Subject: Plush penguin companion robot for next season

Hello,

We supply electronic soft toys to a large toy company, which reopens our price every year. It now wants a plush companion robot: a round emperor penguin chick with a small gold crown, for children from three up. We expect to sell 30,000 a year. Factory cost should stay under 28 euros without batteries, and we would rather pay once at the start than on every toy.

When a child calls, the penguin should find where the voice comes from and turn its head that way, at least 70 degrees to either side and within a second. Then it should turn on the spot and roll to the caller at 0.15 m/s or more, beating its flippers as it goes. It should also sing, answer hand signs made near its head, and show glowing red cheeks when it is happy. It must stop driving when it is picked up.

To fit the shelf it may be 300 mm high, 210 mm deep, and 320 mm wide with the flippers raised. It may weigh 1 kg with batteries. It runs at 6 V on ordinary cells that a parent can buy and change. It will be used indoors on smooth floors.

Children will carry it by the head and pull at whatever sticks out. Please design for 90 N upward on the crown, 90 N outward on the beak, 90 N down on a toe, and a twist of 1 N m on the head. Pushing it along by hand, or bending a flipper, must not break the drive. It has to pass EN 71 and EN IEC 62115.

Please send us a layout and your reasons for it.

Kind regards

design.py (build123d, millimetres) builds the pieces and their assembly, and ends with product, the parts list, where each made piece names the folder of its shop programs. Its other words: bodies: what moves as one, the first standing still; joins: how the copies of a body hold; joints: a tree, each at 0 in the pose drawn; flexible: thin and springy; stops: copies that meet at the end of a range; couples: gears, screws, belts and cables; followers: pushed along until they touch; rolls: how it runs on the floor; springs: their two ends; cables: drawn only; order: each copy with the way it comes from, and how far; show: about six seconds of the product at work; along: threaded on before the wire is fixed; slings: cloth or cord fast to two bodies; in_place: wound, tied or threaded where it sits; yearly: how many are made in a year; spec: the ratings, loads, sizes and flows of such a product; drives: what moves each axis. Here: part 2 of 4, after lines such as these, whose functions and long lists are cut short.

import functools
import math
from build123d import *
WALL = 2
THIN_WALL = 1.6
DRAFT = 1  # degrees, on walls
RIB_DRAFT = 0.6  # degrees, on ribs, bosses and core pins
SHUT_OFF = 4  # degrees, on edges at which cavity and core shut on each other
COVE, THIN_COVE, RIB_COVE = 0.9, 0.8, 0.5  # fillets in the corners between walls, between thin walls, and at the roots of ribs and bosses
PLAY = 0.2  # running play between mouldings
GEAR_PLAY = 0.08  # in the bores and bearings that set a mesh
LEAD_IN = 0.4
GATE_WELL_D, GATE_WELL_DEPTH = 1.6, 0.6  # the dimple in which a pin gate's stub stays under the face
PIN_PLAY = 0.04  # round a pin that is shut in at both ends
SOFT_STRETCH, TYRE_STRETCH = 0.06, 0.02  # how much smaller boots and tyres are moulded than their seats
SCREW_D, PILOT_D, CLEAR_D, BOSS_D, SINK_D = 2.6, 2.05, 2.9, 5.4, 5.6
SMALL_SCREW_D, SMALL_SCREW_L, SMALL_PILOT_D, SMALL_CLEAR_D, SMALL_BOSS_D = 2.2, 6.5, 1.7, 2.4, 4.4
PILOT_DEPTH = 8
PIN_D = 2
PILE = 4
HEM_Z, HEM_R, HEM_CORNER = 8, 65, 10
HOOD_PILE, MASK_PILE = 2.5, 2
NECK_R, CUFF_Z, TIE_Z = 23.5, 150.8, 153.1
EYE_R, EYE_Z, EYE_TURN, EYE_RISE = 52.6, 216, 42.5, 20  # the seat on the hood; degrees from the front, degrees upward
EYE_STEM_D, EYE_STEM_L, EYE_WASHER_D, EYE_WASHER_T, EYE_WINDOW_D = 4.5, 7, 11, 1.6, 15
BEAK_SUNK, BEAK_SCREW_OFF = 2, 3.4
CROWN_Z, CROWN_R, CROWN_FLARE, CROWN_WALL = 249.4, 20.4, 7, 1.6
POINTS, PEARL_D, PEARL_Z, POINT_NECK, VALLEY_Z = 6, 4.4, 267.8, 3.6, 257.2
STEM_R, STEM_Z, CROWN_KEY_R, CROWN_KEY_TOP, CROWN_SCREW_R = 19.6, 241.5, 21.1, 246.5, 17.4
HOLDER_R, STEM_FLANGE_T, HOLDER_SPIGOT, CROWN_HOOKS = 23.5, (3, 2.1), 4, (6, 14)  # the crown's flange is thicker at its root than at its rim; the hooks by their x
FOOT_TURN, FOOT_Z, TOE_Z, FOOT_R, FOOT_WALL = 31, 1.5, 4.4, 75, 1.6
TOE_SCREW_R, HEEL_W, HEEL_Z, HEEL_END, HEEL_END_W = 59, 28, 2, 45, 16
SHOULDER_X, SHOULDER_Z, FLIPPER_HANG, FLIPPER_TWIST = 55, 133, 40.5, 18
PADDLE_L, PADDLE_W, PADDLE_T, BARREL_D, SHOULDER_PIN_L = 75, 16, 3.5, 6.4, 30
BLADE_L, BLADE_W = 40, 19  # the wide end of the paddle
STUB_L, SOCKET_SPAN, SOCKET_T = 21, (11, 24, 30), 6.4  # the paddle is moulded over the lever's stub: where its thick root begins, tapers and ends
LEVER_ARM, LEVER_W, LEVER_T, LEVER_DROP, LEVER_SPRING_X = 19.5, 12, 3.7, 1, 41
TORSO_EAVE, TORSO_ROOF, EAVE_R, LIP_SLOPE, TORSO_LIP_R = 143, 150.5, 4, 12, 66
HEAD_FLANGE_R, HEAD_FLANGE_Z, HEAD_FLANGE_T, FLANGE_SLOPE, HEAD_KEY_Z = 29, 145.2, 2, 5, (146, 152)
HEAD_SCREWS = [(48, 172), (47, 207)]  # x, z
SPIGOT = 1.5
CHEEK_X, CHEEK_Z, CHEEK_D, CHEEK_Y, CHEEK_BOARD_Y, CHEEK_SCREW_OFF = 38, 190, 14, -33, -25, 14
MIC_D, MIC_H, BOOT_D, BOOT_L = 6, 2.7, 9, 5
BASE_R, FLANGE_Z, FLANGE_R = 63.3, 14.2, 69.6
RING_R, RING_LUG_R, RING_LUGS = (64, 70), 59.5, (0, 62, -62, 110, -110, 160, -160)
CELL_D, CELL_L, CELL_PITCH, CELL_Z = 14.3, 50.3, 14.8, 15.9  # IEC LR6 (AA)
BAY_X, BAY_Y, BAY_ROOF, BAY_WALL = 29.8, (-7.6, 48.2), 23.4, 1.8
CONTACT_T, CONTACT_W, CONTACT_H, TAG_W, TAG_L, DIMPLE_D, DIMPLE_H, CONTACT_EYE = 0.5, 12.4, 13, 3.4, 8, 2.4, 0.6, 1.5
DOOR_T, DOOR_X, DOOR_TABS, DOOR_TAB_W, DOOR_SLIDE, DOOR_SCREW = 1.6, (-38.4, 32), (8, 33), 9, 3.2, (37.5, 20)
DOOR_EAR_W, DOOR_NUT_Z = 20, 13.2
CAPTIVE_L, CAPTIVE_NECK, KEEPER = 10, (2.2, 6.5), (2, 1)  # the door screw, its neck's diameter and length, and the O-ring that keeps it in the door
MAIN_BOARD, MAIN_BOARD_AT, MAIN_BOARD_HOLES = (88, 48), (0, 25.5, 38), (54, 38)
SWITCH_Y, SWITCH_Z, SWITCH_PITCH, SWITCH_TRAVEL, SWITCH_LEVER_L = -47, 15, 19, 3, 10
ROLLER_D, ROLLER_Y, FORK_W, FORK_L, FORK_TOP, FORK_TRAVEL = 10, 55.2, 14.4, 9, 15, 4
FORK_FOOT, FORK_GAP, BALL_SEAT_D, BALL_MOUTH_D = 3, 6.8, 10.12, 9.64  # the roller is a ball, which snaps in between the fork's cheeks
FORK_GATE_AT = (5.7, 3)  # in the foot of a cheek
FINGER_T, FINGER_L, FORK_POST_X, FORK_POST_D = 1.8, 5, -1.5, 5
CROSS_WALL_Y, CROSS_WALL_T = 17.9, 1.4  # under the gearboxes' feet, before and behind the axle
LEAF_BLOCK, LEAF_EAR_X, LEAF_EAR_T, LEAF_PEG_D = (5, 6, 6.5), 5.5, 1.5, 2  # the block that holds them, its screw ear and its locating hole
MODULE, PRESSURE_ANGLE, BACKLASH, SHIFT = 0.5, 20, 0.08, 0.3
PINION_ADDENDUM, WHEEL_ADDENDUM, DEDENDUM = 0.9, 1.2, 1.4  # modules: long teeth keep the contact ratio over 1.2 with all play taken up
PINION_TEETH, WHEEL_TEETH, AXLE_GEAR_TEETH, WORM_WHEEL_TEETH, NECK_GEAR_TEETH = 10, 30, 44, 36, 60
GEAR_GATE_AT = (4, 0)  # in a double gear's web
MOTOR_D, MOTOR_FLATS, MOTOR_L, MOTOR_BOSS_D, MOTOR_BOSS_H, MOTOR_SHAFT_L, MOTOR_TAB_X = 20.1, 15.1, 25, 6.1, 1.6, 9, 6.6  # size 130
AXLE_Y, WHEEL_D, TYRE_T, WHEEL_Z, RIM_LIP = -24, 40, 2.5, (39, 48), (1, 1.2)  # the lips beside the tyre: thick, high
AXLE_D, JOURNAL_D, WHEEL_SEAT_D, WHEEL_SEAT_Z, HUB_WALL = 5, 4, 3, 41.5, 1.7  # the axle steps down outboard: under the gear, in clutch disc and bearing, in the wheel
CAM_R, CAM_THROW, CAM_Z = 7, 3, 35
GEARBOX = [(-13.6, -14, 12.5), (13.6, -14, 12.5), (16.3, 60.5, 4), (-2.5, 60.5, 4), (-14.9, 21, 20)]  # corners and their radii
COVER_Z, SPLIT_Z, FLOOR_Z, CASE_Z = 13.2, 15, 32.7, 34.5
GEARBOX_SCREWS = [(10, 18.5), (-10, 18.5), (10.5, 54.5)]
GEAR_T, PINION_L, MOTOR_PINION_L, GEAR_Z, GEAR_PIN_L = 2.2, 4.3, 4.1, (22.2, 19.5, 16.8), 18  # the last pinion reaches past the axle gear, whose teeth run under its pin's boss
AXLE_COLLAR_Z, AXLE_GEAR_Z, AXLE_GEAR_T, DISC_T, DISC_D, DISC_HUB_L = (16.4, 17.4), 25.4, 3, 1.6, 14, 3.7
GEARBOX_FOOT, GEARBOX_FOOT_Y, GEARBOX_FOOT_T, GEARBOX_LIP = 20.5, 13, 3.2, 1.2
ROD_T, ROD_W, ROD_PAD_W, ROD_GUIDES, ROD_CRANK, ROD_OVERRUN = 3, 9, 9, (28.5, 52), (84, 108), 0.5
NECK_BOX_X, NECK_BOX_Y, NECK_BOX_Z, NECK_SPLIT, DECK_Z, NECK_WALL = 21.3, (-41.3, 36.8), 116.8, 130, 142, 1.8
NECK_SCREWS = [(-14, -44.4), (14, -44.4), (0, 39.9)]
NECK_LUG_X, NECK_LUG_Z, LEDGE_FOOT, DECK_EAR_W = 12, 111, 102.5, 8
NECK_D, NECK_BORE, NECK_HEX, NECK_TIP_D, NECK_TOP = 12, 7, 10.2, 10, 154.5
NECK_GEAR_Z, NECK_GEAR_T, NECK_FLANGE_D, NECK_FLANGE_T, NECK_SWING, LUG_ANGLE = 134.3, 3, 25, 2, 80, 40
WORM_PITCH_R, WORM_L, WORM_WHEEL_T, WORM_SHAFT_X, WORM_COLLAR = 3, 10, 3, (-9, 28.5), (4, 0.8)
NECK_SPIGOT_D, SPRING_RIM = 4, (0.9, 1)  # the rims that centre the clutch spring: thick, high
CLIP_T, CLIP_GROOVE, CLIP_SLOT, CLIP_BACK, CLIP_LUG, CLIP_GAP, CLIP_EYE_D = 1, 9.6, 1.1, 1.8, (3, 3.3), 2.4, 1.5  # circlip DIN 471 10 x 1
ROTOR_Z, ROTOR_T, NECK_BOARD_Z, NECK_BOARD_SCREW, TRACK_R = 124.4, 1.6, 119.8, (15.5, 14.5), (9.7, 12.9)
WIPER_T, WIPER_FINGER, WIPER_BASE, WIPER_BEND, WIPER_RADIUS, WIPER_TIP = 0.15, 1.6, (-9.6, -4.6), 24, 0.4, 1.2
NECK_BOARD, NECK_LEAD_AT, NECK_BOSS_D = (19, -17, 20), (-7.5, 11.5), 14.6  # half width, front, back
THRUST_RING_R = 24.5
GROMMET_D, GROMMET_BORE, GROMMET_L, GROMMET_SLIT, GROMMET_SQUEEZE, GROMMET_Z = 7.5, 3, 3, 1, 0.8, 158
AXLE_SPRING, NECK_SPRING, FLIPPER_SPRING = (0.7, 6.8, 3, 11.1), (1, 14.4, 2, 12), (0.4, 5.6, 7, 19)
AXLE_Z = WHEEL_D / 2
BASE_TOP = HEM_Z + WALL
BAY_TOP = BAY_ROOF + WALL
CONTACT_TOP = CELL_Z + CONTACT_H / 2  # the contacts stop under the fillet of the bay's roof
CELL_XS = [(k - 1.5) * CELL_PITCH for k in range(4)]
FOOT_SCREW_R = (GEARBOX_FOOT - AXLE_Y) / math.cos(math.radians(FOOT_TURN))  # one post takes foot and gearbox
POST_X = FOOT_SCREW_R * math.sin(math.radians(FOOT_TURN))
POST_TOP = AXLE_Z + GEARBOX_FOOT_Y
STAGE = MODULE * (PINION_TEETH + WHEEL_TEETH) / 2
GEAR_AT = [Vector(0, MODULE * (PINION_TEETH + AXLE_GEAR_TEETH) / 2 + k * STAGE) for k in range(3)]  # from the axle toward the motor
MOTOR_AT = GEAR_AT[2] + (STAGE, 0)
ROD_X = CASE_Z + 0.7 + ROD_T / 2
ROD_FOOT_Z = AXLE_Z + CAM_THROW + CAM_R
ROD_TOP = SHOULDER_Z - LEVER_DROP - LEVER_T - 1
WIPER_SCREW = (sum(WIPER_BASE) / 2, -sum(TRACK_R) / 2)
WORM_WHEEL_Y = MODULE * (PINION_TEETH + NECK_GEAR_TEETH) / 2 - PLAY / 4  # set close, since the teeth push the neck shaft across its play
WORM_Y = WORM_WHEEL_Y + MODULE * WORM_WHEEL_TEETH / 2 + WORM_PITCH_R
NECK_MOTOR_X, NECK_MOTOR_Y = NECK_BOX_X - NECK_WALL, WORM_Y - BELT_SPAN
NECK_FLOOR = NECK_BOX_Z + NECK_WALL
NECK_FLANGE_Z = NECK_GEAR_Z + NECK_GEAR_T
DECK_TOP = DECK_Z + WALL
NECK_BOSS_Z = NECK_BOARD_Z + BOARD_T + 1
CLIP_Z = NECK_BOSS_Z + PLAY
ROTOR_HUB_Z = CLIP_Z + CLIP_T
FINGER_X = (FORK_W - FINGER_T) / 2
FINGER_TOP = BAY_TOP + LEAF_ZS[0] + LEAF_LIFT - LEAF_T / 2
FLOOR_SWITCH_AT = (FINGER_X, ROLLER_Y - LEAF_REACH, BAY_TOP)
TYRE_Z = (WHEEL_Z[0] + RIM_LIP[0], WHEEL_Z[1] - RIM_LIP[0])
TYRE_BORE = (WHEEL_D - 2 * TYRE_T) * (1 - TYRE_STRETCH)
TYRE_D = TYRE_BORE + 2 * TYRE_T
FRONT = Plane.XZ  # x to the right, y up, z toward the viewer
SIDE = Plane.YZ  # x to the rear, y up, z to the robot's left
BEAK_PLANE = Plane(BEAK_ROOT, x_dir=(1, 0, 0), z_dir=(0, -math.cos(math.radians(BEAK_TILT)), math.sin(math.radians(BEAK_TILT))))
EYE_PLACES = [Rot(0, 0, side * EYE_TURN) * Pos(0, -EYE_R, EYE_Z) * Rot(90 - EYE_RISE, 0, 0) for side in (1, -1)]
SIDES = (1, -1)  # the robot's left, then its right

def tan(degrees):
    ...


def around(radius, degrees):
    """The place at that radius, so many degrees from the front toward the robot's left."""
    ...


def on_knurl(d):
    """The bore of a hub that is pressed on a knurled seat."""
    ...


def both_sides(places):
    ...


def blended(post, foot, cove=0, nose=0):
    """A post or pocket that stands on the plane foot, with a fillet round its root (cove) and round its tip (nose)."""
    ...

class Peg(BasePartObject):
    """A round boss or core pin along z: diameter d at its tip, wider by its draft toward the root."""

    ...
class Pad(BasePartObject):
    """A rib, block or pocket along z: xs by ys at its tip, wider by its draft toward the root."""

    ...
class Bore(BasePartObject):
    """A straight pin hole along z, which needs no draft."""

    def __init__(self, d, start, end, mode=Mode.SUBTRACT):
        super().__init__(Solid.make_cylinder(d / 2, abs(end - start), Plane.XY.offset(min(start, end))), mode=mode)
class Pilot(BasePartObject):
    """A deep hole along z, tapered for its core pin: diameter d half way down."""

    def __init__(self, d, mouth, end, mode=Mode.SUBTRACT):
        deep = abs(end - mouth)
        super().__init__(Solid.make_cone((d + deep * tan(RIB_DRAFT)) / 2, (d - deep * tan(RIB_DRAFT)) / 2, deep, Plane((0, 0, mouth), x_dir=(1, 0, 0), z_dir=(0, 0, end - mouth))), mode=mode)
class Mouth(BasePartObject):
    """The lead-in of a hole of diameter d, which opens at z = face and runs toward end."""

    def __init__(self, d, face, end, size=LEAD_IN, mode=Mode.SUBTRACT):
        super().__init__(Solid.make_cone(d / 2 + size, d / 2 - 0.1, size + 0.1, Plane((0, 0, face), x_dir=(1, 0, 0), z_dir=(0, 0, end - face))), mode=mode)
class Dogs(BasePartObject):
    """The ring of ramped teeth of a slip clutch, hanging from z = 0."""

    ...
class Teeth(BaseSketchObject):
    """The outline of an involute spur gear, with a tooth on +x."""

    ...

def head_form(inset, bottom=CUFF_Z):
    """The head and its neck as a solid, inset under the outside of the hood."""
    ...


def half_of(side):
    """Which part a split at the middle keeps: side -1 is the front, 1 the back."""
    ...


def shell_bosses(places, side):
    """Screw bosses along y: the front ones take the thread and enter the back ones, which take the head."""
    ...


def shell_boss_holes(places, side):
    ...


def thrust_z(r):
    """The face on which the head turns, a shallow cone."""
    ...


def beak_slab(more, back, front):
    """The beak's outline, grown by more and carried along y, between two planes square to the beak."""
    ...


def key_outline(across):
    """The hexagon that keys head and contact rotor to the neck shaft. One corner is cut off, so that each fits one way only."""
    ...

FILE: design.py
def head_half(side):
    far, foot = -side * HEM_R, thrust_z(NECK_R - WALL) + 0.5
    cheeks, cheek_screws = both_sides([(CHEEK_X, CHEEK_Z)]), both_sides([(CHEEK_X - CHEEK_SCREW_OFF, CHEEK_Z)])
    with BuildPart() as inside:
        add(shell_bosses(HEAD_SCREWS, side))
        with Locations(FRONT):
            for z in (*HEAD_KEY_Z, GROMMET_Z - THIN_WALL):  # webs that grip the neck shaft's hexagon, and the grommet
                Pad((-NECK_R, NECK_R), (z, z + THIN_WALL), -side * NECK_R, 0)
            for x, _ in both_sides([(x, 0) for x in CROWN_HOOKS]):  # hooks under the sensor holder
                Pad((x - 0.7, x + 0.7), (STEM_Z - WALL - 3, CROWN_Z), far, -side * math.sqrt((STEM_R + 1) ** 2 - x**2))
            if side < 0:
                with Locations(cheeks):
                    Peg(CHEEK_D + 2 * THIN_WALL, far, -CHEEK_Y)
                with Locations(cheek_screws):
                    Peg(BOSS_D + 0.4, far, -CHEEK_BOARD_Y)
        if side < 0:
            add(beak_slab(3, -WALL, PILOT_DEPTH))
        Bore(2 * (HOLDER_R + PLAY), STEM_Z - WALL - 0.05, PEARL_Z)
        Bore(GROMMET_D - GROMMET_SQUEEZE, NECK_TOP, CHEEK_Z)
        add(head_form(HOOD_PILE + WALL / 2, foot), mode=Mode.INTERSECT)
    with BuildPart() as head:
        add(head_form(HOOD_PILE, foot))
        with BuildSketch(Plane.XZ):  # flange between thrust ring and torso
            inner, top = NECK_R - WALL - 1, lambda r: 2 * HEAD_FLANGE_Z + HEAD_FLANGE_T - thrust_z(r)
            Polygon((inner, thrust_z(inner)), (HEAD_FLANGE_R, thrust_z(HEAD_FLANGE_R)), (HEAD_FLANGE_R, top(HEAD_FLANGE_R)), (inner, top(inner)), align=None)
        revolve(axis=Axis.Z)
        add(head_form(HOOD_PILE + WALL, DECK_Z), mode=Mode.SUBTRACT)
        split(**half_of(side))
        Bore(2 * STEM_R + PLAY, EYE_Z, PEARL_Z)
        Pad((-CROWN_KEY_R - PLAY, CROWN_KEY_R + PLAY), (-1.1, 1.1), EYE_Z, PEARL_Z, draft=0, mode=Mode.SUBTRACT)
        add(inside.part)
        add(shell_boss_holes(HEAD_SCREWS, side), mode=Mode.SUBTRACT)
        extrude(Pos(0, 0, DECK_Z) * key_outline(NECK_HEX + 0.1), NECK_TOP - DECK_Z, mode=Mode.SUBTRACT)
        if side < 0:
            add(beak_slab(1.2, 0, PILOT_DEPTH), mode=Mode.SUBTRACT)
            with Locations(FRONT):
                for up in (BEAK_SCREW_OFF, -BEAK_SCREW_OFF):
                    with Locations((0, BEAK_PLANE.from_local_coords((0, up, -WALL / 2)).Z)):
                        Bore(CLEAR_D + 0.6, HEM_R / 2, far)
                with Locations([((eye * Pos(0, 0, -PILE)).position.X, (eye * Pos(0, 0, -PILE)).position.Z) for eye in EYE_PLACES]):  # room for the eyes' washers
                    Bore(EYE_WINDOW_D, 0, far)
                with Locations(cheeks):
                    Peg(CHEEK_D, far, -CHEEK_Y, mode=Mode.SUBTRACT)
                with Locations(cheek_screws):
                    Bore(PILOT_D, -CHEEK_BOARD_Y, PILOT_DEPTH - CHEEK_BOARD_Y)
                    Peg(3, far, PILOT_DEPTH + THIN_WALL - CHEEK_BOARD_Y, mode=Mode.SUBTRACT)
    return head.part


def make_head_front():
    return head_half(-1)


def make_head_back():
    return head_half(1)


def make_cheek_cup():
    deep, mouth, t = CHEEK_BOARD_Y - CHEEK_Y, CHEEK_D / 2 - 0.1, 1.2
    with BuildPart() as cup:
        with BuildSketch(Plane.XZ):
            Polygon((3.3, 0), (3.3 + t, 0), (mouth - 0.3, deep - t), (mouth + THIN_WALL, deep - t), (mouth + THIN_WALL, deep), (mouth, deep), (mouth, deep + 1.5), (mouth - t, deep + 1.5), (mouth - t - 0.1, deep), align=None)
        revolve(axis=Axis.Z)
    return cup.part


def make_microphone_boot():
    with BuildPart() as boot:
        Peg(BOOT_D * (1 + SOFT_STRETCH / 2), 0, BOOT_L, draft=0)
        chamfer(boot.edges().group_by(Axis.Z)[-1], 0.4)
        Bore(MIC_D * (1 - SOFT_STRETCH), 0, BOOT_L - 1.2)
        Bore(3, 0, BOOT_L)
    return boot.part


# ======== Base


def contact_spans():
    """Each cell contact: its middle, its width, and which end of the bay it lines (0 front, 1 back)."""
    bridge = CELL_PITCH + CONTACT_W
    return [(-CELL_PITCH, bridge, 0), (CELL_PITCH, bridge, 0), (0, bridge, 1), (CELL_XS[0], CONTACT_W, 1), (CELL_XS[3], CONTACT_W, 1)]


def contact_posts():
    """They stand against the ends of the bay, and hold the contacts' edges in slots."""
    with BuildPart() as posts:
        for end, way, xs in ((0, 1, (-BAY_X + 0.2, 0, BAY_X - 0.2)), (1, -1, (-BAY_X + 0.2, -CELL_PITCH, CELL_PITCH, BAY_X - 0.2))):
            for x in xs:
                Pad((max(x - 2.2, -BAY_X - 1), min(x + 2.2, BAY_X + 1)), (BAY_Y[end] - way, BAY_Y[end] + way * (CONTACT_T + 1)), BAY_ROOF, HEM_Z, cove=RIB_COVE)
        for x, wide, end in contact_spans():
            way = 1 - 2 * end
            Pad((x - wide / 2 - 0.1, x + wide / 2 + 0.1), (BAY_Y[end] - way * BAY_WALL, BAY_Y[end] + way * (CONTACT_T + 0.05)), HEM_Z, CONTACT_TOP, mode=Mode.SUBTRACT)
    return posts.part


def wheel_slot(side):
    """It breaks through the base's rim, where the mould's halves shut on its sides."""
    with BuildPart() as slot:
        Pad((side * (WHEEL_Z[0] - 0.7), side * (WHEEL_Z[1] + 0.7)), (AXLE_Y - WHEEL_D / 2, AXLE_Y + WHEEL_D / 2), AXLE_Z, HEM_Z, SHUT_OFF, corner=1)
    return slot.part


def make_base():
    gearbox_posts = both_sides([(POST_X, AXLE_Y - GEARBOX_FOOT)]), both_sides([(POST_X, AXLE_Y + GEARBOX_FOOT)])
    well_x, well_y = FORK_W / 2 + PLAY, (ROLLER_Y - FORK_L / 2 - PLAY, ROLLER_Y + FORK_L / 2 + PLAY)
    with BuildPart() as housing:
        Pad((-BAY_X - BAY_WALL, BAY_X + BAY_WALL), (BAY_Y[0] - BAY_WALL, BAY_Y[1] + BAY_WALL), BASE_TOP, BAY_TOP, corner=BAY_WALL)
        Pad((-well_x - BAY_WALL, well_x + BAY_WALL), (0, well_y[1] + BAY_WALL), BASE_TOP, BAY_TOP, corner=BAY_WALL)
        fillet(housing.edges().filter_by_position(Axis.Z, BASE_TOP + 1, BAY_TOP - 1).sort_by_distance((0, BAY_Y[1], CELL_Z))[:2], BAY_WALL)
    with BuildPart() as well:
        Pad((-well_x, well_x), well_y, HEM_Z, BAY_ROOF)
        fillet(well.edges().filter_by(Axis.X).group_by(Axis.Z)[-1], 3 * PLAY)
        Pad((-well_x, well_x), well_y, HEM_Z, BAY_ROOF, corner=RIB_COVE, mode=Mode.INTERSECT)
    with BuildPart() as base:
        with BuildSketch(Plane.XZ) as dish:
            Polygon((0, HEM_Z), (BASE_R - 0.15, HEM_Z), (BASE_R, FLANGE_Z - WALL), (BASE_R + WALL, FLANGE_Z), (FLANGE_R, FLANGE_Z), (FLANGE_R, FLANGE_Z + WALL), (BASE_R - WALL + 0.15, FLANGE_Z + WALL), (BASE_R - WALL, BASE_TOP), (0, BASE_TOP), align=None)
            fillet(dish.vertices().sort_by_distance((BASE_R - WALL, BASE_TOP, 0))[0], COVE)
        revolve(axis=Axis.Z)
        for side in (1, -1):
            Pad((-0.9, 0.9), (side * (TORSO_LIP_R - PLAY), side * RING_R[1]), FLANGE_Z, FLANGE_Z + WALL, draft=0, mode=Mode.SUBTRACT)  # keyways for the torso
            half = WHEEL_D / 4 + 1  # slots for gearbox and wheel
            Pad((side * (COVER_Z - 0.4), side * WHEEL_Z[1]), (AXLE_Y - half, AXLE_Y + half), AXLE_Z, HEM_Z, corner=1, mode=Mode.SUBTRACT)
            add(wheel_slot(side), mode=Mode.SUBTRACT)
        # bay for four AA cells, and the well of the roller fork
        add(blended(housing.part.solid(), Plane.XY.offset(BASE_TOP), COVE))
        add(well.part, mode=Mode.SUBTRACT)
        Pad((-BAY_X, BAY_X), BAY_Y, HEM_Z, BAY_ROOF, nose=COVE, mode=Mode.SUBTRACT)
        for x in (-CELL_PITCH, 0, CELL_PITCH):
            Pad((x - 0.55, x + 0.55), (BAY_Y[0] + 5, BAY_Y[1] - 5), BAY_ROOF, CELL_Z + 2.8, cove=RIB_COVE)
        add(contact_posts())
        for x in CELL_XS[::3]:  # the tags pass through the roof
            Pad((x - TAG_W / 2 - PLAY, x + TAG_W / 2 + PLAY), (BAY_Y[1] - 1.1, BAY_Y[1]), CONTACT_TOP, BAY_TOP, draft=0, mode=Mode.SUBTRACT)
        with Locations((FORK_POST_X, ROLLER_Y)):
            Bore(FORK_POST_D + 3 * PLAY, BAY_ROOF, BAY_TOP)
        Pad((FINGER_X - FINGER_T / 2 - PLAY, well_x), (ROLLER_Y - FINGER_L / 2 - PLAY, ROLLER_Y + FINGER_L / 2 + PLAY), BAY_ROOF, BAY_TOP, draft=0, mode=Mode.SUBTRACT)
        with Locations(FLOOR_SWITCH_AT):  # pin and boss of the floor switch
            with Locations((0, -LEAF_BLOCK[1] / 2)):
                Peg(LEAF_PEG_D - 0.1, 0, 1.8, draft=0)
            with Locations((LEAF_EAR_X, -LEAF_BLOCK[1] / 2)):
                Peg(SMALL_BOSS_D, 0, LEAF_BLOCK[2] - LEAF_EAR_T, cove=RIB_COVE)
                Pilot(SMALL_PILOT_D, LEAF_BLOCK[2] - LEAF_EAR_T, -0.6)
        # cross walls tie the posts of both gearboxes together and carry their feet from end to end; lugs on them locate the feet
        for y, root in ((AXLE_Y - CROSS_WALL_Y, BASE_TOP), (AXLE_Y + CROSS_WALL_Y, BAY_TOP)):
            Pad((-POST_X - 4, POST_X + 4), (y - CROSS_WALL_T / 2, y + CROSS_WALL_T / 2), root, POST_TOP - 0.1, cove=CROSS_WALL_T / 2)
            with BuildSketch(FRONT.offset(-y)):
                with Locations(both_sides([(SPLIT_Z - 2.6, POST_TOP - 0.1)])):
                    Trapezoid(5, 2.5, 75, align=(Align.CENTER, Align.MIN))
            extrude(amount=CROSS_WALL_T / 2, both=True)
        with Locations([Rot(0, 0, side * FOOT_TURN) for side in SIDES]):  # ribs from the front posts to the feet's outer bosses
            Pad((-0.7, 0.7), (-TOE_SCREW_R, -FOOT_SCREW_R), BASE_TOP, FLANGE_Z + WALL, cove=RIB_COVE)
        # posts and bosses
        with Locations(gearbox_posts[0]):
            Peg(BOSS_D, BASE_TOP, POST_TOP, cove=RIB_COVE)
            for mouth in (HEM_Z, POST_TOP):
                Pilot(PILOT_D, mouth, AXLE_Z + 0.5)
        with Locations(gearbox_posts[1]):
            Peg(BOSS_D, BAY_TOP, POST_TOP, cove=RIB_COVE)
            Pilot(PILOT_D, POST_TOP, BAY_TOP)
        with Locations(MAIN_BOARD_AT[:2]), GridLocations(*MAIN_BOARD_HOLES, 2, 2):
            Peg(BOSS_D, BAY_TOP, MAIN_BOARD_AT[2], cove=RIB_COVE)
            Pilot(PILOT_D, MAIN_BOARD_AT[2], BAY_TOP)
        with Locations([around(RING_LUG_R, turn) for turn in RING_LUGS] + both_sides([around(TOE_SCREW_R, FOOT_TURN)])):
            Peg(BOSS_D, BASE_TOP, FLANGE_Z + WALL, cove=RIB_COVE)
            Pilot(PILOT_D, HEM_Z, FLANGE_Z + WALL)
        # power switch, with the raised dot at its on side
        with Locations(both_sides([(SWITCH_PITCH / 2, SWITCH_Y)])):
            Peg(SMALL_BOSS_D, BASE_TOP, SWITCH_Z, cove=RIB_COVE)
            Pilot(SMALL_PILOT_D, SWITCH_Z, HEM_Z)
        Pad((-2 - SWITCH_TRAVEL / 2, 2 + SWITCH_TRAVEL / 2), (SWITCH_Y - 2, SWITCH_Y + 2), HEM_Z, BASE_TOP, draft=0, corner=0.5, mode=Mode.SUBTRACT)
        with Locations((SWITCH_TRAVEL + 3, SWITCH_Y)):
            Peg(1.4, HEM_Z, HEM_Z - 0.8, draft=20)
        # door: slots for its tabs, pockets for its nut and O-ring
        for y in DOOR_TABS:
            Pad((DOOR_X[0] - 0.1, DOOR_X[0] + DOOR_T + DOOR_SLIDE + PLAY), (y - DOOR_TAB_W / 2 - PLAY, y + DOOR_TAB_W / 2 + PLAY), HEM_Z, BASE_TOP, draft=0, mode=Mode.SUBTRACT)
        with Locations(DOOR_SCREW):
            Peg(9, BASE_TOP, DOOR_NUT_Z + 2.6, cove=RIB_COVE)
            Bore(3.4, HEM_Z, DOOR_NUT_Z)
            Bore(KEEPER[0] + 2 * KEEPER[1] + 2 * PLAY, HEM_Z, HEM_Z + KEEPER[1] + PLAY)
        with BuildSketch(Plane.XY.offset(DOOR_NUT_Z)):
            with Locations(DOOR_SCREW):
                RegularPolygon(5.6 / 2, 6, major_radius=False)
        extrude(amount=PILE, mode=Mode.SUBTRACT)
    return base.part


def make_battery_door():
    under, hook = HEM_Z - DOOR_T, BASE_TOP + 0.1
    with BuildPart() as door:
        Pad(DOOR_X, (BAY_Y[0] - 1.2, BAY_Y[1] + 1.2), under, HEM_Z, draft=0, corner=2)
        Pad((0, DOOR_SCREW[0] + 5), (DOOR_SCREW[1] - DOOR_EAR_W / 2, DOOR_SCREW[1] + DOOR_EAR_W / 2), under, HEM_Z, draft=0, corner=4.5)
        for y in DOOR_TABS:
            edge, nose = DOOR_X[0], DOOR_X[0] - DOOR_SLIDE + PLAY
            with BuildSketch(FRONT.offset(-y)):  # a hook, which leans for draft
                Polygon((edge, HEM_Z), (edge + DOOR_T, HEM_Z), (edge + DOOR_T - 0.1, hook + DOOR_T), (nose, hook + DOOR_T), (nose, hook + 0.4), (nose + 1, hook), (edge - 0.05, hook), align=None)
            extrude(amount=DOOR_TAB_W / 2, both=True)
            Pad((DOOR_SLIDE + PLAY - BAY_X, BAY_X - DOOR_SLIDE - PLAY), (y - 0.6, y + 0.6), HEM_Z, CELL_Z - CELL_D / 2 - 0.1)  # ribs under the cells
        with Locations(DOOR_SCREW):
            Bore(3.2, under, HEM_Z)
    return door.part


def make_hem_ring():
    with BuildPart() as ring:
        with BuildSketch(Plane.XY.offset(HEM_Z - WALL)) as outline:
            Circle(RING_R[1])
            Circle(RING_R[0], mode=Mode.SUBTRACT)
            for turn in RING_LUGS:
                with Locations(Rot(0, 0, turn) * Pos(0, -RING_LUG_R - 2.5)):
                    SlotCenterToCenter(5, 8, rotation=90)
                with Locations(around(RING_LUG_R, turn)):
                    Circle(CLEAR_D / 2, mode=Mode.SUBTRACT)
            fillet(outline.vertices().filter_by(lambda corner: abs(math.hypot(corner.X, corner.Y) - RING_R[0]) < 0.01 and corner.Y), 3)
        extrude(amount=WALL)
        with BuildSketch(Plane.XZ):  # the bead that bites the fur's hem
            with Locations((HEM_R + 2.5, HEM_Z)):
                Trapezoid(1.8, 1.2, 70, align=(Align.CENTER, Align.MIN))
        revolve(axis=Axis.Z)
    return ring.part


def make_bridge_contact():
    with BuildPart() as contact:
        with BuildSketch():
            RectangleRounded(CELL_PITCH + CONTACT_W, CONTACT_H, 1)
            Circle(CONTACT_EYE / 2, mode=Mode.SUBTRACT)  # for the die's pilot
        extrude(amount=CONTACT_T)
        with GridLocations(CELL_PITCH, 0, 2, 1):  # dimples, for a cell's plus pole and a spring
            Peg(DIMPLE_D, CONTACT_T, CONTACT_T + DIMPLE_H, draft=45)
            Peg(DIMPLE_D, 0, DIMPLE_H, draft=45, mode=Mode.SUBTRACT)
    return contact.part


def make_terminal_contact():
    with BuildPart() as contact:
        with BuildSketch():
            RectangleRounded(CONTACT_W, CONTACT_H, 1)
            with Locations((0, TAG_L / 2)):
                RectangleRounded(TAG_W, CONTACT_H + TAG_L, 1)
            with Locations((0, CONTACT_H / 2 + TAG_L - 2)):  # eye for the lead
                Circle(CONTACT_EYE / 2, mode=Mode.SUBTRACT)
        extrude(amount=CONTACT_T)
        Peg(DIMPLE_D, CONTACT_T, CONTACT_T + DIMPLE_H, draft=45)
        Peg(DIMPLE_D, 0, DIMPLE_H, draft=45, mode=Mode.SUBTRACT)
    return contact.part

def make_roller_fork():
    """Its origin is on the floor, under the ball."""
    with BuildPart() as fork:
        Pad((0.1 - FORK_W / 2, FORK_W / 2 - 0.1), (0.1 - FORK_L / 2, FORK_L / 2 - 0.1), FORK_TOP, FORK_FOOT, draft=0.5)
        Pad((-FORK_GAP / 2, FORK_GAP / 2), (-FORK_L, FORK_L), 0, FORK_TOP - WALL, mode=Mode.SUBTRACT)
        with Locations(FORK_GATE_AT):  # a dimple sinks the gate's stub
            Peg(GATE_WELL_D, FORK_FOOT, FORK_FOOT + GATE_WELL_DEPTH, draft=10, mode=Mode.SUBTRACT)
        Peg(3, FORK_TOP - WALL, ROLLER_D - 0.5)  # the ball bears on this stud
        with BuildSketch(Plane.XZ):  # the ball's seat, with a mouth that leads it in
            with BuildLine():
                throat = (BALL_MOUTH_D / 2, (ROLLER_D - math.sqrt(BALL_SEAT_D**2 - BALL_MOUTH_D**2)) / 2)
                seat = ThreePointArc(throat, (BALL_SEAT_D / 2, ROLLER_D / 2), (0, (ROLLER_D + BALL_SEAT_D) / 2))
                Polyline(seat @ 1, (0, FORK_FOOT), (throat[0] + 0.3, FORK_FOOT), throat)
            make_face()
        revolve(axis=Axis.Z, mode=Mode.SUBTRACT)
        for x in (FINGER_X, -FINGER_X):  # pillars that stop on the well's roof
            Pad((x - FINGER_T / 2 + 0.1, x + FINGER_T / 2 - 0.1), (0.5 - FORK_L / 2, FORK_L / 2 - 0.5), FORK_TOP, BAY_ROOF, draft=0.5)
        with BuildSketch(SIDE.offset(FINGER_X)):  # the finger, which lifts the floor switch's leaves
            half, shoulder = FINGER_L / 2, FINGER_TOP - 2
            Polygon((-half, BAY_ROOF), (half, BAY_ROOF), (half - 0.1, shoulder), (1.5, FINGER_TOP), (0, FINGER_TOP), (0.1 - half, shoulder), align=None)
        extrude(amount=FINGER_T / 2 - 0.1, both=True)
        with Locations((FORK_POST_X, 0)):
            Peg(FORK_POST_D, FORK_TOP, BAY_TOP + FORK_TRAVEL)
            Pilot(PILOT_D, BAY_TOP + FORK_TRAVEL, FORK_TOP)
    return fork.part


# ======== Wheel drives and flipper linkage


def gearbox_outline(inset=0.0):
    with BuildSketch() as outline:
        Polygon([corner[:2] for corner in GEARBOX], align=None)
        for x, y, radius in GEARBOX:
            fillet(outline.vertices().sort_by_distance((x, y, 0))[0], radius)
        if inset:
            offset(amount=-inset)
    return outline.sketch


def motor_outline(more=0.0):
    with BuildSketch() as outline:
        Circle(MOTOR_D / 2 + more)
        Rectangle(2 * MOTOR_D, MOTOR_FLATS + 2 * more, mode=Mode.INTERSECT)
    return outline.sketch


def make_gearbox_case():
    pin_end, bearing_end = FLOOR_Z - 0.1, AXLE_GEAR_Z + AXLE_GEAR_T + DISC_HUB_L + 0.15
    with BuildPart() as case:
        extrude(Pos(0, 0, SPLIT_Z) * gearbox_outline(), CASE_Z - SPLIT_Z, taper=RIB_DRAFT)
        fillet(case.faces().sort_by(Axis.Z)[-1].edges(), THIN_WALL)
        for side in (1, -1):  # gusseted feet, slotted for their screws
            foot_top = GEARBOX_FOOT_Y + GEARBOX_FOOT_T
            Pad((side * 12, side * (GEARBOX_FOOT + 4)), (GEARBOX_FOOT_Y + 0.06, foot_top - 0.06), SPLIT_Z, POST_X + 5, draft=0.5)
            fillet(case.edges(Select.NEW).filter_by(lambda edge: edge.length > 2 * GEARBOX_FOOT_T), THIN_COVE)
            with BuildSketch(Plane.XY.offset(SPLIT_Z)):
                Polygon(*[(side * 12, foot_top - 1), (side * (GEARBOX_FOOT + 4), foot_top - 1), (side * 12, foot_top + 11)][::side], align=None)
            extrude(amount=THIN_WALL)
            with Locations(Location((side * GEARBOX_FOOT, 0, POST_X), (-90, 0, 0))):
                Bore(CLEAR_D, 0, 2 * GEARBOX_FOOT_Y)
            Pad((side * GEARBOX_FOOT - CLEAR_D / 2, side * GEARBOX_FOOT + CLEAR_D / 2), (GEARBOX_FOOT_Y - 1, foot_top + 1), CASE_Z, POST_X, mode=Mode.SUBTRACT)
        extrude(Pos(0, 0, SPLIT_Z) * gearbox_outline(THIN_WALL), FLOOR_Z - SPLIT_Z, taper=RIB_DRAFT, mode=Mode.SUBTRACT)
        fillet(case.edges().filter_by_position(Axis.Z, FLOOR_Z - 0.01, FLOOR_Z + 0.01), THIN_COVE)
        for y in (MOTOR_AT.Y - 6, MOTOR_AT.Y + 6):  # ribs that hold the motor in its cup
            Pad((MOTOR_AT.X - 1, GEARBOX[1][0] + 0.7), (y - 0.5, y + 0.5), FLOOR_Z, SPLIT_Z)
        with Locations(GEARBOX_SCREWS):
            Bore(CLEAR_D, FLOOR_Z, CASE_Z)
        Peg(JOURNAL_D + 2 * HUB_WALL, FLOOR_Z, bearing_end)
        Bore(JOURNAL_D + GEAR_PLAY, SPLIT_Z, CASE_Z)
        Mouth(JOURNAL_D + GEAR_PLAY, bearing_end, CASE_Z, 0.3)
        for place, z in zip(GEAR_AT, GEAR_Z):
            with Locations(place):
                Peg(PIN_D + 2.4, FLOOR_Z, z + GEAR_T + PINION_L + 0.15, cove=RIB_COVE)
                Mouth(PIN_D + 0.1, z + GEAR_T + PINION_L + 0.15, pin_end, 0.6)
                Bore(PIN_D + PIN_PLAY, z, pin_end)
                Peg(PIN_D + 0.1, z + GEAR_T + PINION_L, pin_end - 4, mode=Mode.SUBTRACT)  # leads the pin to its seat
        with Locations([(0, y) for y in ROD_GUIDES]):  # guides of the push rod
            Peg(BOSS_D + 1.6, CASE_Z, ROD_X - ROD_T / 2 - 0.1)
            Peg(BOSS_D - 0.04, CASE_Z, ROD_X + ROD_T / 2 + 0.1, DRAFT)
            Pilot(PILOT_D, WHEEL_Z[0], FLOOR_Z)
    return case.part


def make_gearbox_cover():
    seat, grow, cup_wall = SPLIT_Z - MOTOR_L, MOTOR_L * tan(0.5) + 0.05, 1.4
    upright = Location((MOTOR_AT.X, MOTOR_AT.Y, SPLIT_Z), (0, 0, 90))
    with BuildPart() as cover:
        extrude(Pos(0, 0, COVER_Z) * gearbox_outline(), SPLIT_Z - COVER_Z)
        with BuildSketch(Plane.XY.offset(SPLIT_Z)):  # a tapered lip centres the case
            add(gearbox_outline(THIN_WALL + 0.03))
        extrude(amount=GEARBOX_LIP, taper=15)
        extrude(Pos(0, 0, SPLIT_Z) * gearbox_outline(THIN_WALL + GEARBOX_LIP), GEARBOX_LIP, mode=Mode.SUBTRACT)
        extrude(upright * motor_outline(grow + LEAD_IN), GEARBOX_LIP, mode=Mode.SUBTRACT)
        extrude(upright * Rot(180, 0, 0) * motor_outline(grow + cup_wall), MOTOR_L + cup_wall, taper=0.5)
        fillet(cover.edges(Select.NEW).filter_by_position(Axis.Z, COVER_Z - 0.01, COVER_Z + 0.01), THIN_COVE)
        fillet(cover.faces().sort_by(Axis.Z)[0].edges(), cup_wall + RIB_COVE)
        extrude(upright * Rot(180, 0, 0) * motor_outline(grow), MOTOR_L, taper=0.5, mode=Mode.SUBTRACT)
        fillet(cover.edges().filter_by_position(Axis.Z, seat - 0.01, seat + 0.01), RIB_COVE)  # it clears the motor's end cap
        with Locations(MOTOR_AT):
            # a straight rib on the motor's outer flat takes the teeth's thrust and keeps the pinion in mesh
            Pad((MOTOR_FLATS / 2 + 0.02, MOTOR_FLATS / 2 + 1), (-0.4, 0.4), seat, SPLIT_Z - 1, draft=0)
            Bore(MOTOR_BOSS_D + 0.1, seat - WALL, seat)
            with Locations((0, MOTOR_TAB_X), (0, -MOTOR_TAB_X)):  # the motor's terminals
                Bore(3.4, seat - WALL, seat)
        with Locations(GEARBOX_SCREWS):
            Peg(BOSS_D - 0.6, SPLIT_Z, FLOOR_Z, DRAFT, nose=RIB_COVE)
            Pilot(PILOT_D, FLOOR_Z, FLOOR_Z - PILOT_DEPTH)
            Peg(2.8, COVER_Z, FLOOR_Z - PILOT_DEPTH, mode=Mode.SUBTRACT)
        Peg(AXLE_D + 2 * HUB_WALL, SPLIT_Z, AXLE_COLLAR_Z[0] - 0.15)
        Bore(AXLE_D + GEAR_PLAY, COVER_Z, AXLE_GEAR_Z)
        Mouth(AXLE_D + GEAR_PLAY, AXLE_COLLAR_Z[0] - 0.15, COVER_Z)
        for place, z in zip(GEAR_AT, GEAR_Z):
            with Locations(place):
                Peg(PIN_D + 1.9, SPLIT_Z, z - 0.15, DRAFT, cove=RIB_COVE)
                Peg(PIN_D + 0.02, z, FLOOR_Z - GEAR_PIN_L - 0.3, mode=Mode.SUBTRACT)
                Mouth(PIN_D + 0.1, z - 0.15, COVER_Z, 0.3)
        flat = STAGE - MODULE * (WHEEL_TEETH / 2 - SHIFT + WHEEL_ADDENDUM) - PLAY
        for place, z, next_z in zip(GEAR_AT, GEAR_Z, GEAR_Z[1:]):  # flats on the bosses that the next gear's teeth pass
            with Locations(place):
                Pad((-PIN_D, PIN_D), (flat, flat + 1), z, next_z - 0.6, mode=Mode.SUBTRACT)
    return cover.part


def make_motor_pinion():
    """It is pressed on until the motor's shaft meets the floor of its bore."""
    deep = SPLIT_Z + MOTOR_SHAFT_L - GEAR_Z[2]
    with BuildPart() as pinion:
        with BuildSketch():
            Teeth(PINION_TEETH, SHIFT, PINION_ADDENDUM)
        extrude(amount=MOTOR_PINION_L)
        Peg(PIN_D + 1.8, MOTOR_PINION_L, deep + 1)
        Bore(on_knurl(PIN_D), 0, deep)
        Mouth(on_knurl(PIN_D), 0, deep, 0.3)
    return pinion.part


def double_gear(teeth, shift, addendum, wide, pinion_length):
    with BuildPart() as gear:
        with BuildSketch():
            Teeth(teeth, shift, addendum)
        extrude(amount=wide)
        with BuildSketch(Plane.XY.offset(wide)):
            Teeth(PINION_TEETH, SHIFT, PINION_ADDENDUM)
        extrude(amount=pinion_length)
        with Locations(GEAR_GATE_AT):
            Peg(GATE_WELL_D, 0, GATE_WELL_DEPTH, draft=20, mode=Mode.SUBTRACT)
        Bore(PIN_D + GEAR_PLAY, 0, wide + pinion_length)
        Mouth(PIN_D + GEAR_PLAY, 0, wide, 0.2)
    return gear.part


def make_double_gear():
    return double_gear(WHEEL_TEETH, -SHIFT, WHEEL_ADDENDUM, GEAR_T, PINION_L)


def make_axle_gear():
    with BuildPart() as gear:
        with BuildSketch():
            Teeth(AXLE_GEAR_TEETH, -SHIFT, WHEEL_ADDENDUM)
        extrude(amount=AXLE_GEAR_T)
        Bore(AXLE_D + GEAR_PLAY, 0, AXLE_GEAR_T)
        Mouth(AXLE_D + GEAR_PLAY, 0, AXLE_GEAR_T, 0.2)
        with Locations((0, 0, AXLE_GEAR_T)):
            Dogs(DISC_D / 4, DISC_D / 2, mode=Mode.SUBTRACT)
    return gear.part


def make_clutch_disc():
    with BuildPart() as disc:
        Peg(DISC_D, 0, DISC_T, draft=0)
        Peg(JOURNAL_D + 2 * HUB_WALL, DISC_T, DISC_HUB_L)
        Dogs(DISC_D / 4 + PLAY, DISC_D / 2 - PLAY)
        Bore(on_knurl(JOURNAL_D), 0, DISC_HUB_L)
        Mouth(on_knurl(JOURNAL_D), 0, DISC_HUB_L, 0.2)
    return disc.part


def axle_profile():
    """Radius and height: clutch disc and wheel each stop on a shoulder, and the wheel's knurl passes freely through disc and bearing."""
    (low, high), start, disc, end, point = AXLE_COLLAR_Z, COVER_Z + 0.3, AXLE_GEAR_Z + AXLE_GEAR_T, WHEEL_Z[1] - 0.5, 0.3
    r, collar, journal, seat = AXLE_D / 2, AXLE_SPRING[1] / 2 + 0.1, JOURNAL_D / 2, WHEEL_SEAT_D / 2
    return [(0, start), (r - point, start), (r, start + point), (r, low), (collar, low), (collar, high), (r, high), (r, disc), (journal, disc),
            (journal, WHEEL_SEAT_Z - 0.15), (journal - 0.15, WHEEL_SEAT_Z), (seat, WHEEL_SEAT_Z), (seat, end - point), (seat - point, end), (0, end)]


def make_axle():
    """Knurled under clutch disc and wheel. The knurls are drawn plain"""
    with BuildPart() as axle:
        with BuildSketch(Plane.XZ):
            Polygon(axle_profile(), align=None)
        revolve(axis=Axis.Z)
    return axle.part


def make_wheel():
    inboard, outboard = WHEEL_Z
    rim, web = WHEEL_D - 2 * TYRE_T, inboard + THIN_WALL
    with BuildPart() as wheel:
        Peg(rim + 2 * RIM_LIP[1], inboard, outboard, draft=0)
        chamfer(wheel.edges().group_by(Axis.Z)[-1], LEAD_IN)
        with BuildSketch(Plane.XZ):  # the tyre's bed, between two lips
            with Locations((WHEEL_D / 2, sum(TYRE_Z) / 2)):
                Rectangle(2 * TYRE_T, TYRE_Z[1] - TYRE_Z[0])
        revolve(axis=Axis.Z, mode=Mode.SUBTRACT)
        Peg(rim - 2 * THIN_WALL, outboard, web, nose=THIN_COVE, mode=Mode.SUBTRACT)
        Peg(JOURNAL_D + 2 * HUB_WALL, web, outboard, cove=THIN_COVE)
        with PolarLocations(0, 5):  # spokes
            Pad((JOURNAL_D / 2 + 1, rim / 2 - 1), (-0.55, 0.55), web, outboard - 1.5, cove=RIB_COVE)
        with Locations((0, CAM_THROW)):  # the eccentric that works the flipper
            Peg(2 * CAM_R - 0.08, inboard, CAM_Z, cove=0.6)  # its fillet clears the push rod
        with BuildSketch(Plane.XY.offset(CAM_Z)) as pocket:  # cores the eccentric
            with Locations((0, CAM_THROW)):
                Circle(CAM_R - THIN_WALL)
            Circle(JOURNAL_D / 2 + THIN_WALL, mode=Mode.SUBTRACT)
            fillet(pocket.vertices().filter_by_position(Axis.Y, -JOURNAL_D, 0, inclusive=(True, False)), 0.6)
        extrude(amount=3, mode=Mode.SUBTRACT)
        Bore(on_knurl(WHEEL_SEAT_D), CAM_Z, outboard)
        Peg(JOURNAL_D + 0.02, CAM_Z, WHEEL_SEAT_Z, mode=Mode.SUBTRACT)  # leads the axle to its seat, and stops on its shoulder
        Mouth(JOURNAL_D + 0.1, CAM_Z, outboard, 0.3)
    return wheel.part


def make_tyre():
    """As it is moulded. Stretched onto its rim, it grows to the wheel's diameter."""
    with BuildPart() as tyre:
        Peg(TYRE_D, *TYRE_Z, draft=0)
        fillet(tyre.edges().filter_by(GeomType.CIRCLE), 1.2)
        Bore(TYRE_BORE, *WHEEL_Z)
    return tyre.part


def make_push_rod():
    """It lies flat: x runs to the rear from the axle, and y is the height above the floor."""
    half, lift = ROD_W / 2, 2 * CAM_THROW
    with BuildPart() as rod:
        with BuildSketch(Plane.XY.offset(-ROD_T / 2)) as outline:
            Polygon((-half, ROD_FOOT_Z), (half, ROD_FOOT_Z), (half, ROD_CRANK[0] - 2), (half - AXLE_Y, ROD_CRANK[1] - 2), (half - AXLE_Y, ROD_TOP),
                    (-half - AXLE_Y, ROD_TOP), (-half - AXLE_Y, ROD_CRANK[1] + 2), (-half, ROD_CRANK[0] + 2), align=None)
            fillet(outline.vertices().filter_by_position(Axis.Y, ROD_FOOT_Z + 1, ROD_TOP - 1), 8)
            with Locations([(0, AXLE_Z + y + lift / 2) for y in ROD_GUIDES]):
                SlotCenterToCenter(lift + 2 * ROD_OVERRUN, BOSS_D + PLAY + 0.05, rotation=90, mode=Mode.SUBTRACT)
        extrude(amount=ROD_T)
        Pad((-half - AXLE_Y, half - AXLE_Y), (ROD_TOP - WALL, ROD_TOP), -ROD_PAD_W / 2, ROD_PAD_W / 2, draft=0)  # the pad under the lever's nose
    return rod.part


def make_flipper_lever():
    """The left lever about its hinge: the stub hangs outboard, the arm lies on the push rod."""
    arm = (-LEVER_DROP - LEVER_T, -LEVER_DROP)
    with BuildPart() as lever:
        for way in (1, -1):
            with Locations(FRONT):
                Peg(BARREL_D, 0, way * PADDLE_W / 2)
                with Locations(Rot(0, 0, FLIPPER_HANG)):
                    Pad((0.1 - PADDLE_T / 2, PADDLE_T / 2 - 0.1), (-STUB_L, 0), 0, way * LEVER_W / 2)
                    with Locations(both_sides([(PADDLE_T / 2, 3 - STUB_L)])):  # grooves that key the paddle
                        Peg(1.6, way * LEVER_W / 2, 0, mode=Mode.SUBTRACT)
                Pad((-LEVER_ARM - 0.6, 0), (arm[0], arm[1] - 0.04), 0, way * LEVER_W / 2)
                with Locations((-LEVER_ARM, ROD_TOP - SHOULDER_Z + LEVER_T / 2)):  # nose
                    Peg(LEVER_T - 0.08, 0, way * LEVER_W / 2)
        with Locations((LEVER_SPRING_X - SHOULDER_X, 0)):  # centres the spring
            Peg(FLIPPER_SPRING[1] - 2.2, arm[1] - 1, arm[1] + 1.5, draft=10)
        with Locations(FRONT):
            for way in (1, -1):
                Pilot(PIN_D + PLAY, way * PADDLE_W / 2, 0)
                Mouth(PIN_D + PLAY, way * PADDLE_W / 2, 0)
    return lever.part


def paddle_form():
    """The outside of the left paddle, about its hinge."""
    (start, taper, end), thin, thick = SOCKET_SPAN, PADDLE_T / 2 - 0.1, SOCKET_T / 2
    edge = [(thick, -start), (thick, -taper), (thin, -end), (thin, BLADE_L - PADDLE_L - WALL)]
    with BuildPart() as paddle:
        with BuildSketch(FRONT):
            with Locations(Rot(0, 0, FLIPPER_HANG)):
                Polygon(*[(-x, y) for x, y in edge], *edge[::-1], align=None)
        extrude(amount=PADDLE_W / 2, both=True, taper=RIB_DRAFT)
        with Locations(FRONT), Locations(Rot(0, 0, FLIPPER_HANG)):
            for way in (1, -1):
                Pad((-thin, thin), (0.1 - PADDLE_L, BLADE_L - PADDLE_L - 0.1), 0, way * BLADE_W / 2, corner=1.2)
    return paddle.part


def make_flipper_paddle():
    """Of 90 Shore A elastomer. It bends with a flipper that is pulled or folded, and passes about 0.2 N m at most to lever and push rod."""
    with BuildPart() as paddle:
        add(paddle_form())
        add(make_flipper_lever(), mode=Mode.SUBTRACT)
    return paddle.part


# ======== Neck drive


def neck_box_fittings(root):
    """What both halves of the neck gearbox have, between the split and the floor or deck at root: the motor's cradle and the worm's bearings."""
    behind = NECK_MOTOR_X - MOTOR_L - 0.15
    with BuildPart() as fittings:
        for x in (NECK_MOTOR_X - 4, NECK_MOTOR_X - MOTOR_L + 7):
            Pad((x - 0.7, x + 0.7), (NECK_BOX_Y[0] + 1, NECK_MOTOR_Y + MOTOR_D / 2 + 1.1), root, NECK_SPLIT, cove=RIB_COVE)
        extrude(SIDE * Pos(NECK_MOTOR_Y, NECK_SPLIT) * motor_outline(0.05), NECK_BOX_X, both=True, mode=Mode.SUBTRACT)
        Pad((behind - 1.4, behind), (NECK_MOTOR_Y - 4.6, NECK_MOTOR_Y + 4.6), root, NECK_SPLIT, cove=RIB_COVE)
        for side, face in ((1, WORM_L / 2 + WORM_COLLAR[1] + PLAY), (-1, WORM_L / 2 + PLAY)):
            Pad((side * face, side * (face + THIN_WALL)), (WORM_Y - 2.6, NECK_BOX_Y[1] - 1), root, NECK_SPLIT, cove=RIB_COVE)
    return fittings.part


def neck_box_bores():
    with BuildPart() as bores:
        with Locations(SIDE):
            with Locations((NECK_MOTOR_Y, NECK_SPLIT)):
                Bore(MOTOR_BOSS_D + 0.1, -NECK_BOX_X / 2, 2 * NECK_BOX_X, mode=Mode.ADD)
            with Locations((WORM_Y, NECK_SPLIT)):
                Bore(PIN_D + 0.15, -NECK_BOX_X / 2, 2 * NECK_BOX_X, mode=Mode.ADD)
    return bores.part


def neck_box_room():
    return (-NECK_MOTOR_X, NECK_MOTOR_X), (NECK_BOX_Y[0] + NECK_WALL, NECK_BOX_Y[1] - NECK_WALL)


def make_neck_case():
    with BuildPart() as case:
        Pad((-NECK_BOX_X, NECK_BOX_X), NECK_BOX_Y, NECK_SPLIT, NECK_BOX_Z, corner=3, nose=NECK_WALL + COVE)
        for x in (NECK_LUG_X, -NECK_LUG_X):  # lugs, slotted for the screws into the torso
            Pad((x - 4, x + 4), (NECK_BOX_Y[1] - NECK_WALL + 0.06, NECK_BOX_Y[1] - 0.1), NECK_FLOOR + COVE, NECK_LUG_Z - 4, draft=0.5)
            with Locations(FRONT), Locations((x, NECK_LUG_Z)):
                Bore(CLEAR_D, 0, -2 * NECK_BOX_Y[1])
            Pad((x - CLEAR_D / 2, x + CLEAR_D / 2), (WORM_Y, 2 * WORM_Y), NECK_LUG_Z - 5, NECK_LUG_Z, mode=Mode.SUBTRACT)
        for x, y in NECK_SCREWS:  # ears
            Pad((x - 3.4, x + 3.4), (y * 0.8, y + math.copysign(3.4, y)), NECK_SPLIT, NECK_SPLIT - SPIGOT - WALL, corner=3)
        Pad(*neck_box_room(), NECK_SPLIT, NECK_FLOOR, corner=1.2, nose=COVE, mode=Mode.SUBTRACT)
        add(neck_box_fittings(NECK_FLOOR))
        add(neck_box_bores(), mode=Mode.SUBTRACT)
        with Locations(NECK_SCREWS):
            Bore(CLEAR_D, NECK_SPLIT - SPIGOT - WALL, NECK_SPLIT)
            Peg(NECK_SPIGOT_D + 0.04, NECK_SPLIT, NECK_SPLIT - SPIGOT, draft=10, mode=Mode.SUBTRACT)
        Peg(NECK_BOSS_D, NECK_FLOOR, NECK_BOSS_Z, DRAFT, cove=COVE)
        Pilot(NECK_TIP_D + 0.1, NECK_BOSS_Z, NECK_BOX_Z)
        Mouth(NECK_TIP_D + 0.1, NECK_BOSS_Z, NECK_BOX_Z, 0.6)
        with Locations((0, WORM_WHEEL_Y)):
            Peg(PIN_D + 2.4, NECK_FLOOR, NECK_SPLIT - WORM_WHEEL_T / 2 - 0.1, cove=RIB_COVE)
            Bore(PIN_D + PIN_PLAY, NECK_BOARD_Z + 1, NECK_SPLIT)
            Peg(PIN_D + 0.1, NECK_SPLIT, NECK_BOARD_Z + 5, mode=Mode.SUBTRACT)  # leads the pin to its seat
        with Locations(both_sides([NECK_BOARD_SCREW])):
            Peg(SMALL_BOSS_D, NECK_FLOOR, NECK_BOARD_Z)
            Peg(SMALL_BOSS_D, NECK_BOX_Z, NECK_BOX_Z - 4.2, DRAFT)
            Pilot(SMALL_PILOT_D, NECK_BOARD_Z, NECK_BOX_Z - 3)
        with Locations(NECK_LEAD_AT):  # ways for the leads of contact board and motor
            Pad((-5.4, 5.4), (-1.8, 1.8), NECK_BOX_Z, NECK_FLOOR, draft=0, corner=1, mode=Mode.SUBTRACT)
        with Locations((-NECK_LUG_X - 2, NECK_MOTOR_Y)):
            Bore(6, NECK_BOX_Z, NECK_FLOOR)
    return case.part


def lug_outline(middle, angle):
    """The neck's stop lug, or the stop that it meets: an arc whose middle lies so many degrees from the front."""
    with BuildSketch() as outline:
        Circle(NECK_FLANGE_D / 2)
        Circle(NECK_FLANGE_D / 2 - 3, mode=Mode.SUBTRACT)
        Polygon((0, 0), *[around(NECK_FLANGE_D, middle + k * angle / 2) for k in (-1, 0, 1)], align=None, mode=Mode.INTERSECT)
    return outline.sketch


def make_neck_cover():
    flange_top, eave = NECK_FLANGE_Z + NECK_FLANGE_T, COVE + 0.3
    with BuildPart() as cover:
        Pad((-NECK_BOX_X, NECK_BOX_X), NECK_BOX_Y, DECK_Z, NECK_SPLIT, corner=3, cove=COVE)
        for x, y in NECK_SCREWS:
            Pad((x - 1, x + 1), (y * 0.8, y), DECK_Z, NECK_SPLIT)
        Pad(*neck_box_room(), NECK_SPLIT, DECK_Z, corner=1.2, nose=COVE, mode=Mode.SUBTRACT)
        with BuildSketch(Plane.XY.offset(DECK_Z)):  # deck, with the seats of thrust ring and flipper springs
            with Locations((0, sum(NECK_BOX_Y) / 2)):
                RectangleRounded(2 * (NECK_BOX_X + eave), NECK_BOX_Y[1] - NECK_BOX_Y[0] + 2 * eave, 3 + eave)
            Circle(HEAD_FLANGE_R + 1)
            SlotCenterToCenter(2 * LEVER_SPRING_X, DECK_EAR_W)
            with Locations(NECK_SCREWS):
                Circle(BOSS_D / 2 + 0.7)
        extrude(amount=WALL)
        Peg(2 * THRUST_RING_R - PLAY, DECK_TOP, DECK_TOP + 0.6)
        Bore(2 * THRUST_RING_R - 3, DECK_TOP, DECK_TOP + 1)
        add(neck_box_fittings(DECK_Z))
        add(neck_box_bores(), mode=Mode.SUBTRACT)
        with Locations(NECK_SCREWS):
            Peg(BOSS_D, DECK_Z, NECK_SPLIT)
            Peg(NECK_SPIGOT_D, NECK_SPLIT, NECK_SPLIT - SPIGOT, draft=10)  # centres the cover on the case
            Pilot(PILOT_D, NECK_SPLIT - SPIGOT, DECK_Z - WALL)
        with Locations(both_sides([(LEVER_SPRING_X, 0)])):
            Peg(FLIPPER_SPRING[1] - 2, DECK_Z, DECK_Z - 1.5, draft=10)
        Peg(NECK_D + 4, DECK_Z, flange_top + 0.1, cove=COVE)
        Bore(NECK_D + PLAY, NECK_SPLIT, DECK_TOP)
        Mouth(NECK_D + PLAY, flange_top + 0.1, DECK_TOP, 0.6)
        with Locations((0, WORM_WHEEL_Y)):
            Peg(PIN_D + 2.4, DECK_Z, NECK_FLANGE_Z + 0.35, cove=RIB_COVE)
            Bore(PIN_D + 0.05, NECK_SPLIT, DECK_Z - 1)
            Mouth(PIN_D + 0.05, NECK_FLANGE_Z + 0.35, DECK_Z, 0.6)
        extrude(Pos(0, 0, DECK_Z) * lug_outline(180, 360 - 2 * NECK_SWING - LUG_ANGLE - 0.4), DECK_Z - flange_top - 0.3, dir=(0, 0, -1))
    return cover.part


def make_neck_shaft():
    flange_top, key_top = NECK_FLANGE_Z + NECK_FLANGE_T, ROTOR_Z + ROTOR_T + 0.5
    with BuildPart() as shaft:
        Peg(NECK_FLANGE_D, NECK_FLANGE_Z, flange_top, draft=0)
        with Locations((0, 0, NECK_FLANGE_Z)):
            Dogs(NECK_D / 2 + 2, NECK_FLANGE_D / 2 - PLAY)
        extrude(Pos(0, 0, flange_top) * lug_outline(0, LUG_ANGLE), DECK_Z - flange_top - 0.4, dir=(0, 0, 1))
        Peg(NECK_D - 0.1, flange_top, HEAD_FLANGE_Z, draft=0.5, cove=THIN_COVE)
        Peg(NECK_D - 0.2, NECK_FLANGE_Z, key_top, draft=0.5, cove=THIN_COVE)
        Peg(CLIP_GROOVE, CLIP_Z + CLIP_SLOT, CLIP_Z, draft=0)  # the circlip's groove
        Peg(NECK_TIP_D - 0.1, CLIP_Z, NECK_BOX_Z - 0.5, draft=0.5)
        for start, end in ((HEAD_FLANGE_Z, NECK_TOP), (key_top, CLIP_Z + CLIP_SLOT)):  # hexagons for the head and the rotor
            extrude(Pos(0, 0, start) * key_outline(NECK_HEX - 0.04), abs(end - start), dir=(0, 0, end - start), taper=0.5)
        chamfer(shaft.edges().group_by(Axis.Z)[-1], 0.6)
        chamfer(shaft.edges().group_by(Axis.Z)[0], LEAD_IN)
        Peg(NECK_BORE, NECK_TOP, NECK_FLANGE_Z, mode=Mode.SUBTRACT)
        Peg(NECK_BORE, NECK_BOX_Z - 0.5, NECK_FLANGE_Z, mode=Mode.SUBTRACT)
    return shaft.part


def make_neck_grommet():
    """The head's leads are laid in through its slit. The halves of the head squeeze the slit shut, and it grips them."""
    with BuildPart() as grommet:
        Peg(GROMMET_D, 0, -GROMMET_L, draft=0)
        chamfer(grommet.edges().group_by(Axis.Z)[0], 0.5)
        Peg(GROMMET_D + 3, 0, 1.2, draft=0)
        Bore(GROMMET_BORE, -GROMMET_L, WALL)
        Pad((-GROMMET_SLIT / 2, GROMMET_SLIT / 2), (0, GROMMET_D), -GROMMET_L, WALL, draft=0, mode=Mode.SUBTRACT)
    return grommet.part


def spring_rim():
    """The rim round an end of the neck's clutch spring."""
    with BuildSketch() as rim:
        Circle(NECK_SPRING[1] / 2 + PLAY + SPRING_RIM[0])
        Circle(NECK_SPRING[1] / 2 + PLAY, mode=Mode.SUBTRACT)
    return rim.sketch


def make_neck_gear():
    with BuildPart() as gear:
        with BuildSketch():
            Teeth(NECK_GEAR_TEETH, -SHIFT, WHEEL_ADDENDUM)
            Circle((NECK_D + GEAR_PLAY) / 2, mode=Mode.SUBTRACT)
        extrude(amount=NECK_GEAR_T)
        extrude(spring_rim(), -SPRING_RIM[1])
        Mouth(NECK_D + GEAR_PLAY, NECK_GEAR_T, 0, THIN_COVE)  # it clears the fillet under the shaft's flange
        with Locations((0, 0, NECK_GEAR_T)):
            Dogs(NECK_D / 2 + 2 - PLAY, NECK_FLANGE_D / 2, mode=Mode.SUBTRACT)
    return gear.part


def make_contact_rotor():
    with BuildPart() as rotor:
        with BuildSketch(Plane.XY.offset(ROTOR_Z)):
            Circle(NECK_SPRING[1] / 2 + PLAY + SPRING_RIM[0])
            SlotCenterPoint(Vector(WIPER_SCREW) / 2, WIPER_SCREW, 6)
        extrude(amount=ROTOR_T)
        extrude(Pos(0, 0, ROTOR_Z + ROTOR_T) * spring_rim(), SPRING_RIM[1])
        Pad((-3.5, 3.5), (0, NECK_D), ROTOR_Z + ROTOR_T, NECK_SPLIT, draft=0, mode=Mode.SUBTRACT)  # a gap and a flat, which pass the worm wheel on the way in
        split(bisect_by=FRONT.offset(-NECK_SPRING[1] / 2 - 3 * PLAY))
        fence = (WIPER_SCREW[1] - 1.5, WIPER_SCREW[1] + 1.5)  # squares the wiper
        Pad((WIPER_BASE[0] - 1, WIPER_SCREW[0]), fence, ROTOR_Z, ROTOR_Z + ROTOR_T, draft=0)
        Pad((WIPER_BASE[0] - 1, WIPER_BASE[0] - 0.05), fence, ROTOR_Z, ROTOR_Z - 0.8, draft=0)
        Peg(NECK_BOSS_D, ROTOR_Z, ROTOR_HUB_Z)
        with Locations(WIPER_SCREW):
            Peg(SMALL_BOSS_D, ROTOR_Z + ROTOR_T, ROTOR_Z + SMALL_SCREW_L + 0.5)
            Pilot(SMALL_PILOT_D, ROTOR_Z, ROTOR_Z + SMALL_SCREW_L + 0.5)
        extrude(Pos(0, 0, ROTOR_HUB_Z) * key_outline(NECK_HEX + 0.1), NECK_SPLIT - ROTOR_HUB_Z, mode=Mode.SUBTRACT)
        Mouth(NECK_HEX + 0.3, ROTOR_Z + ROTOR_T, ROTOR_Z)
    return rotor.part
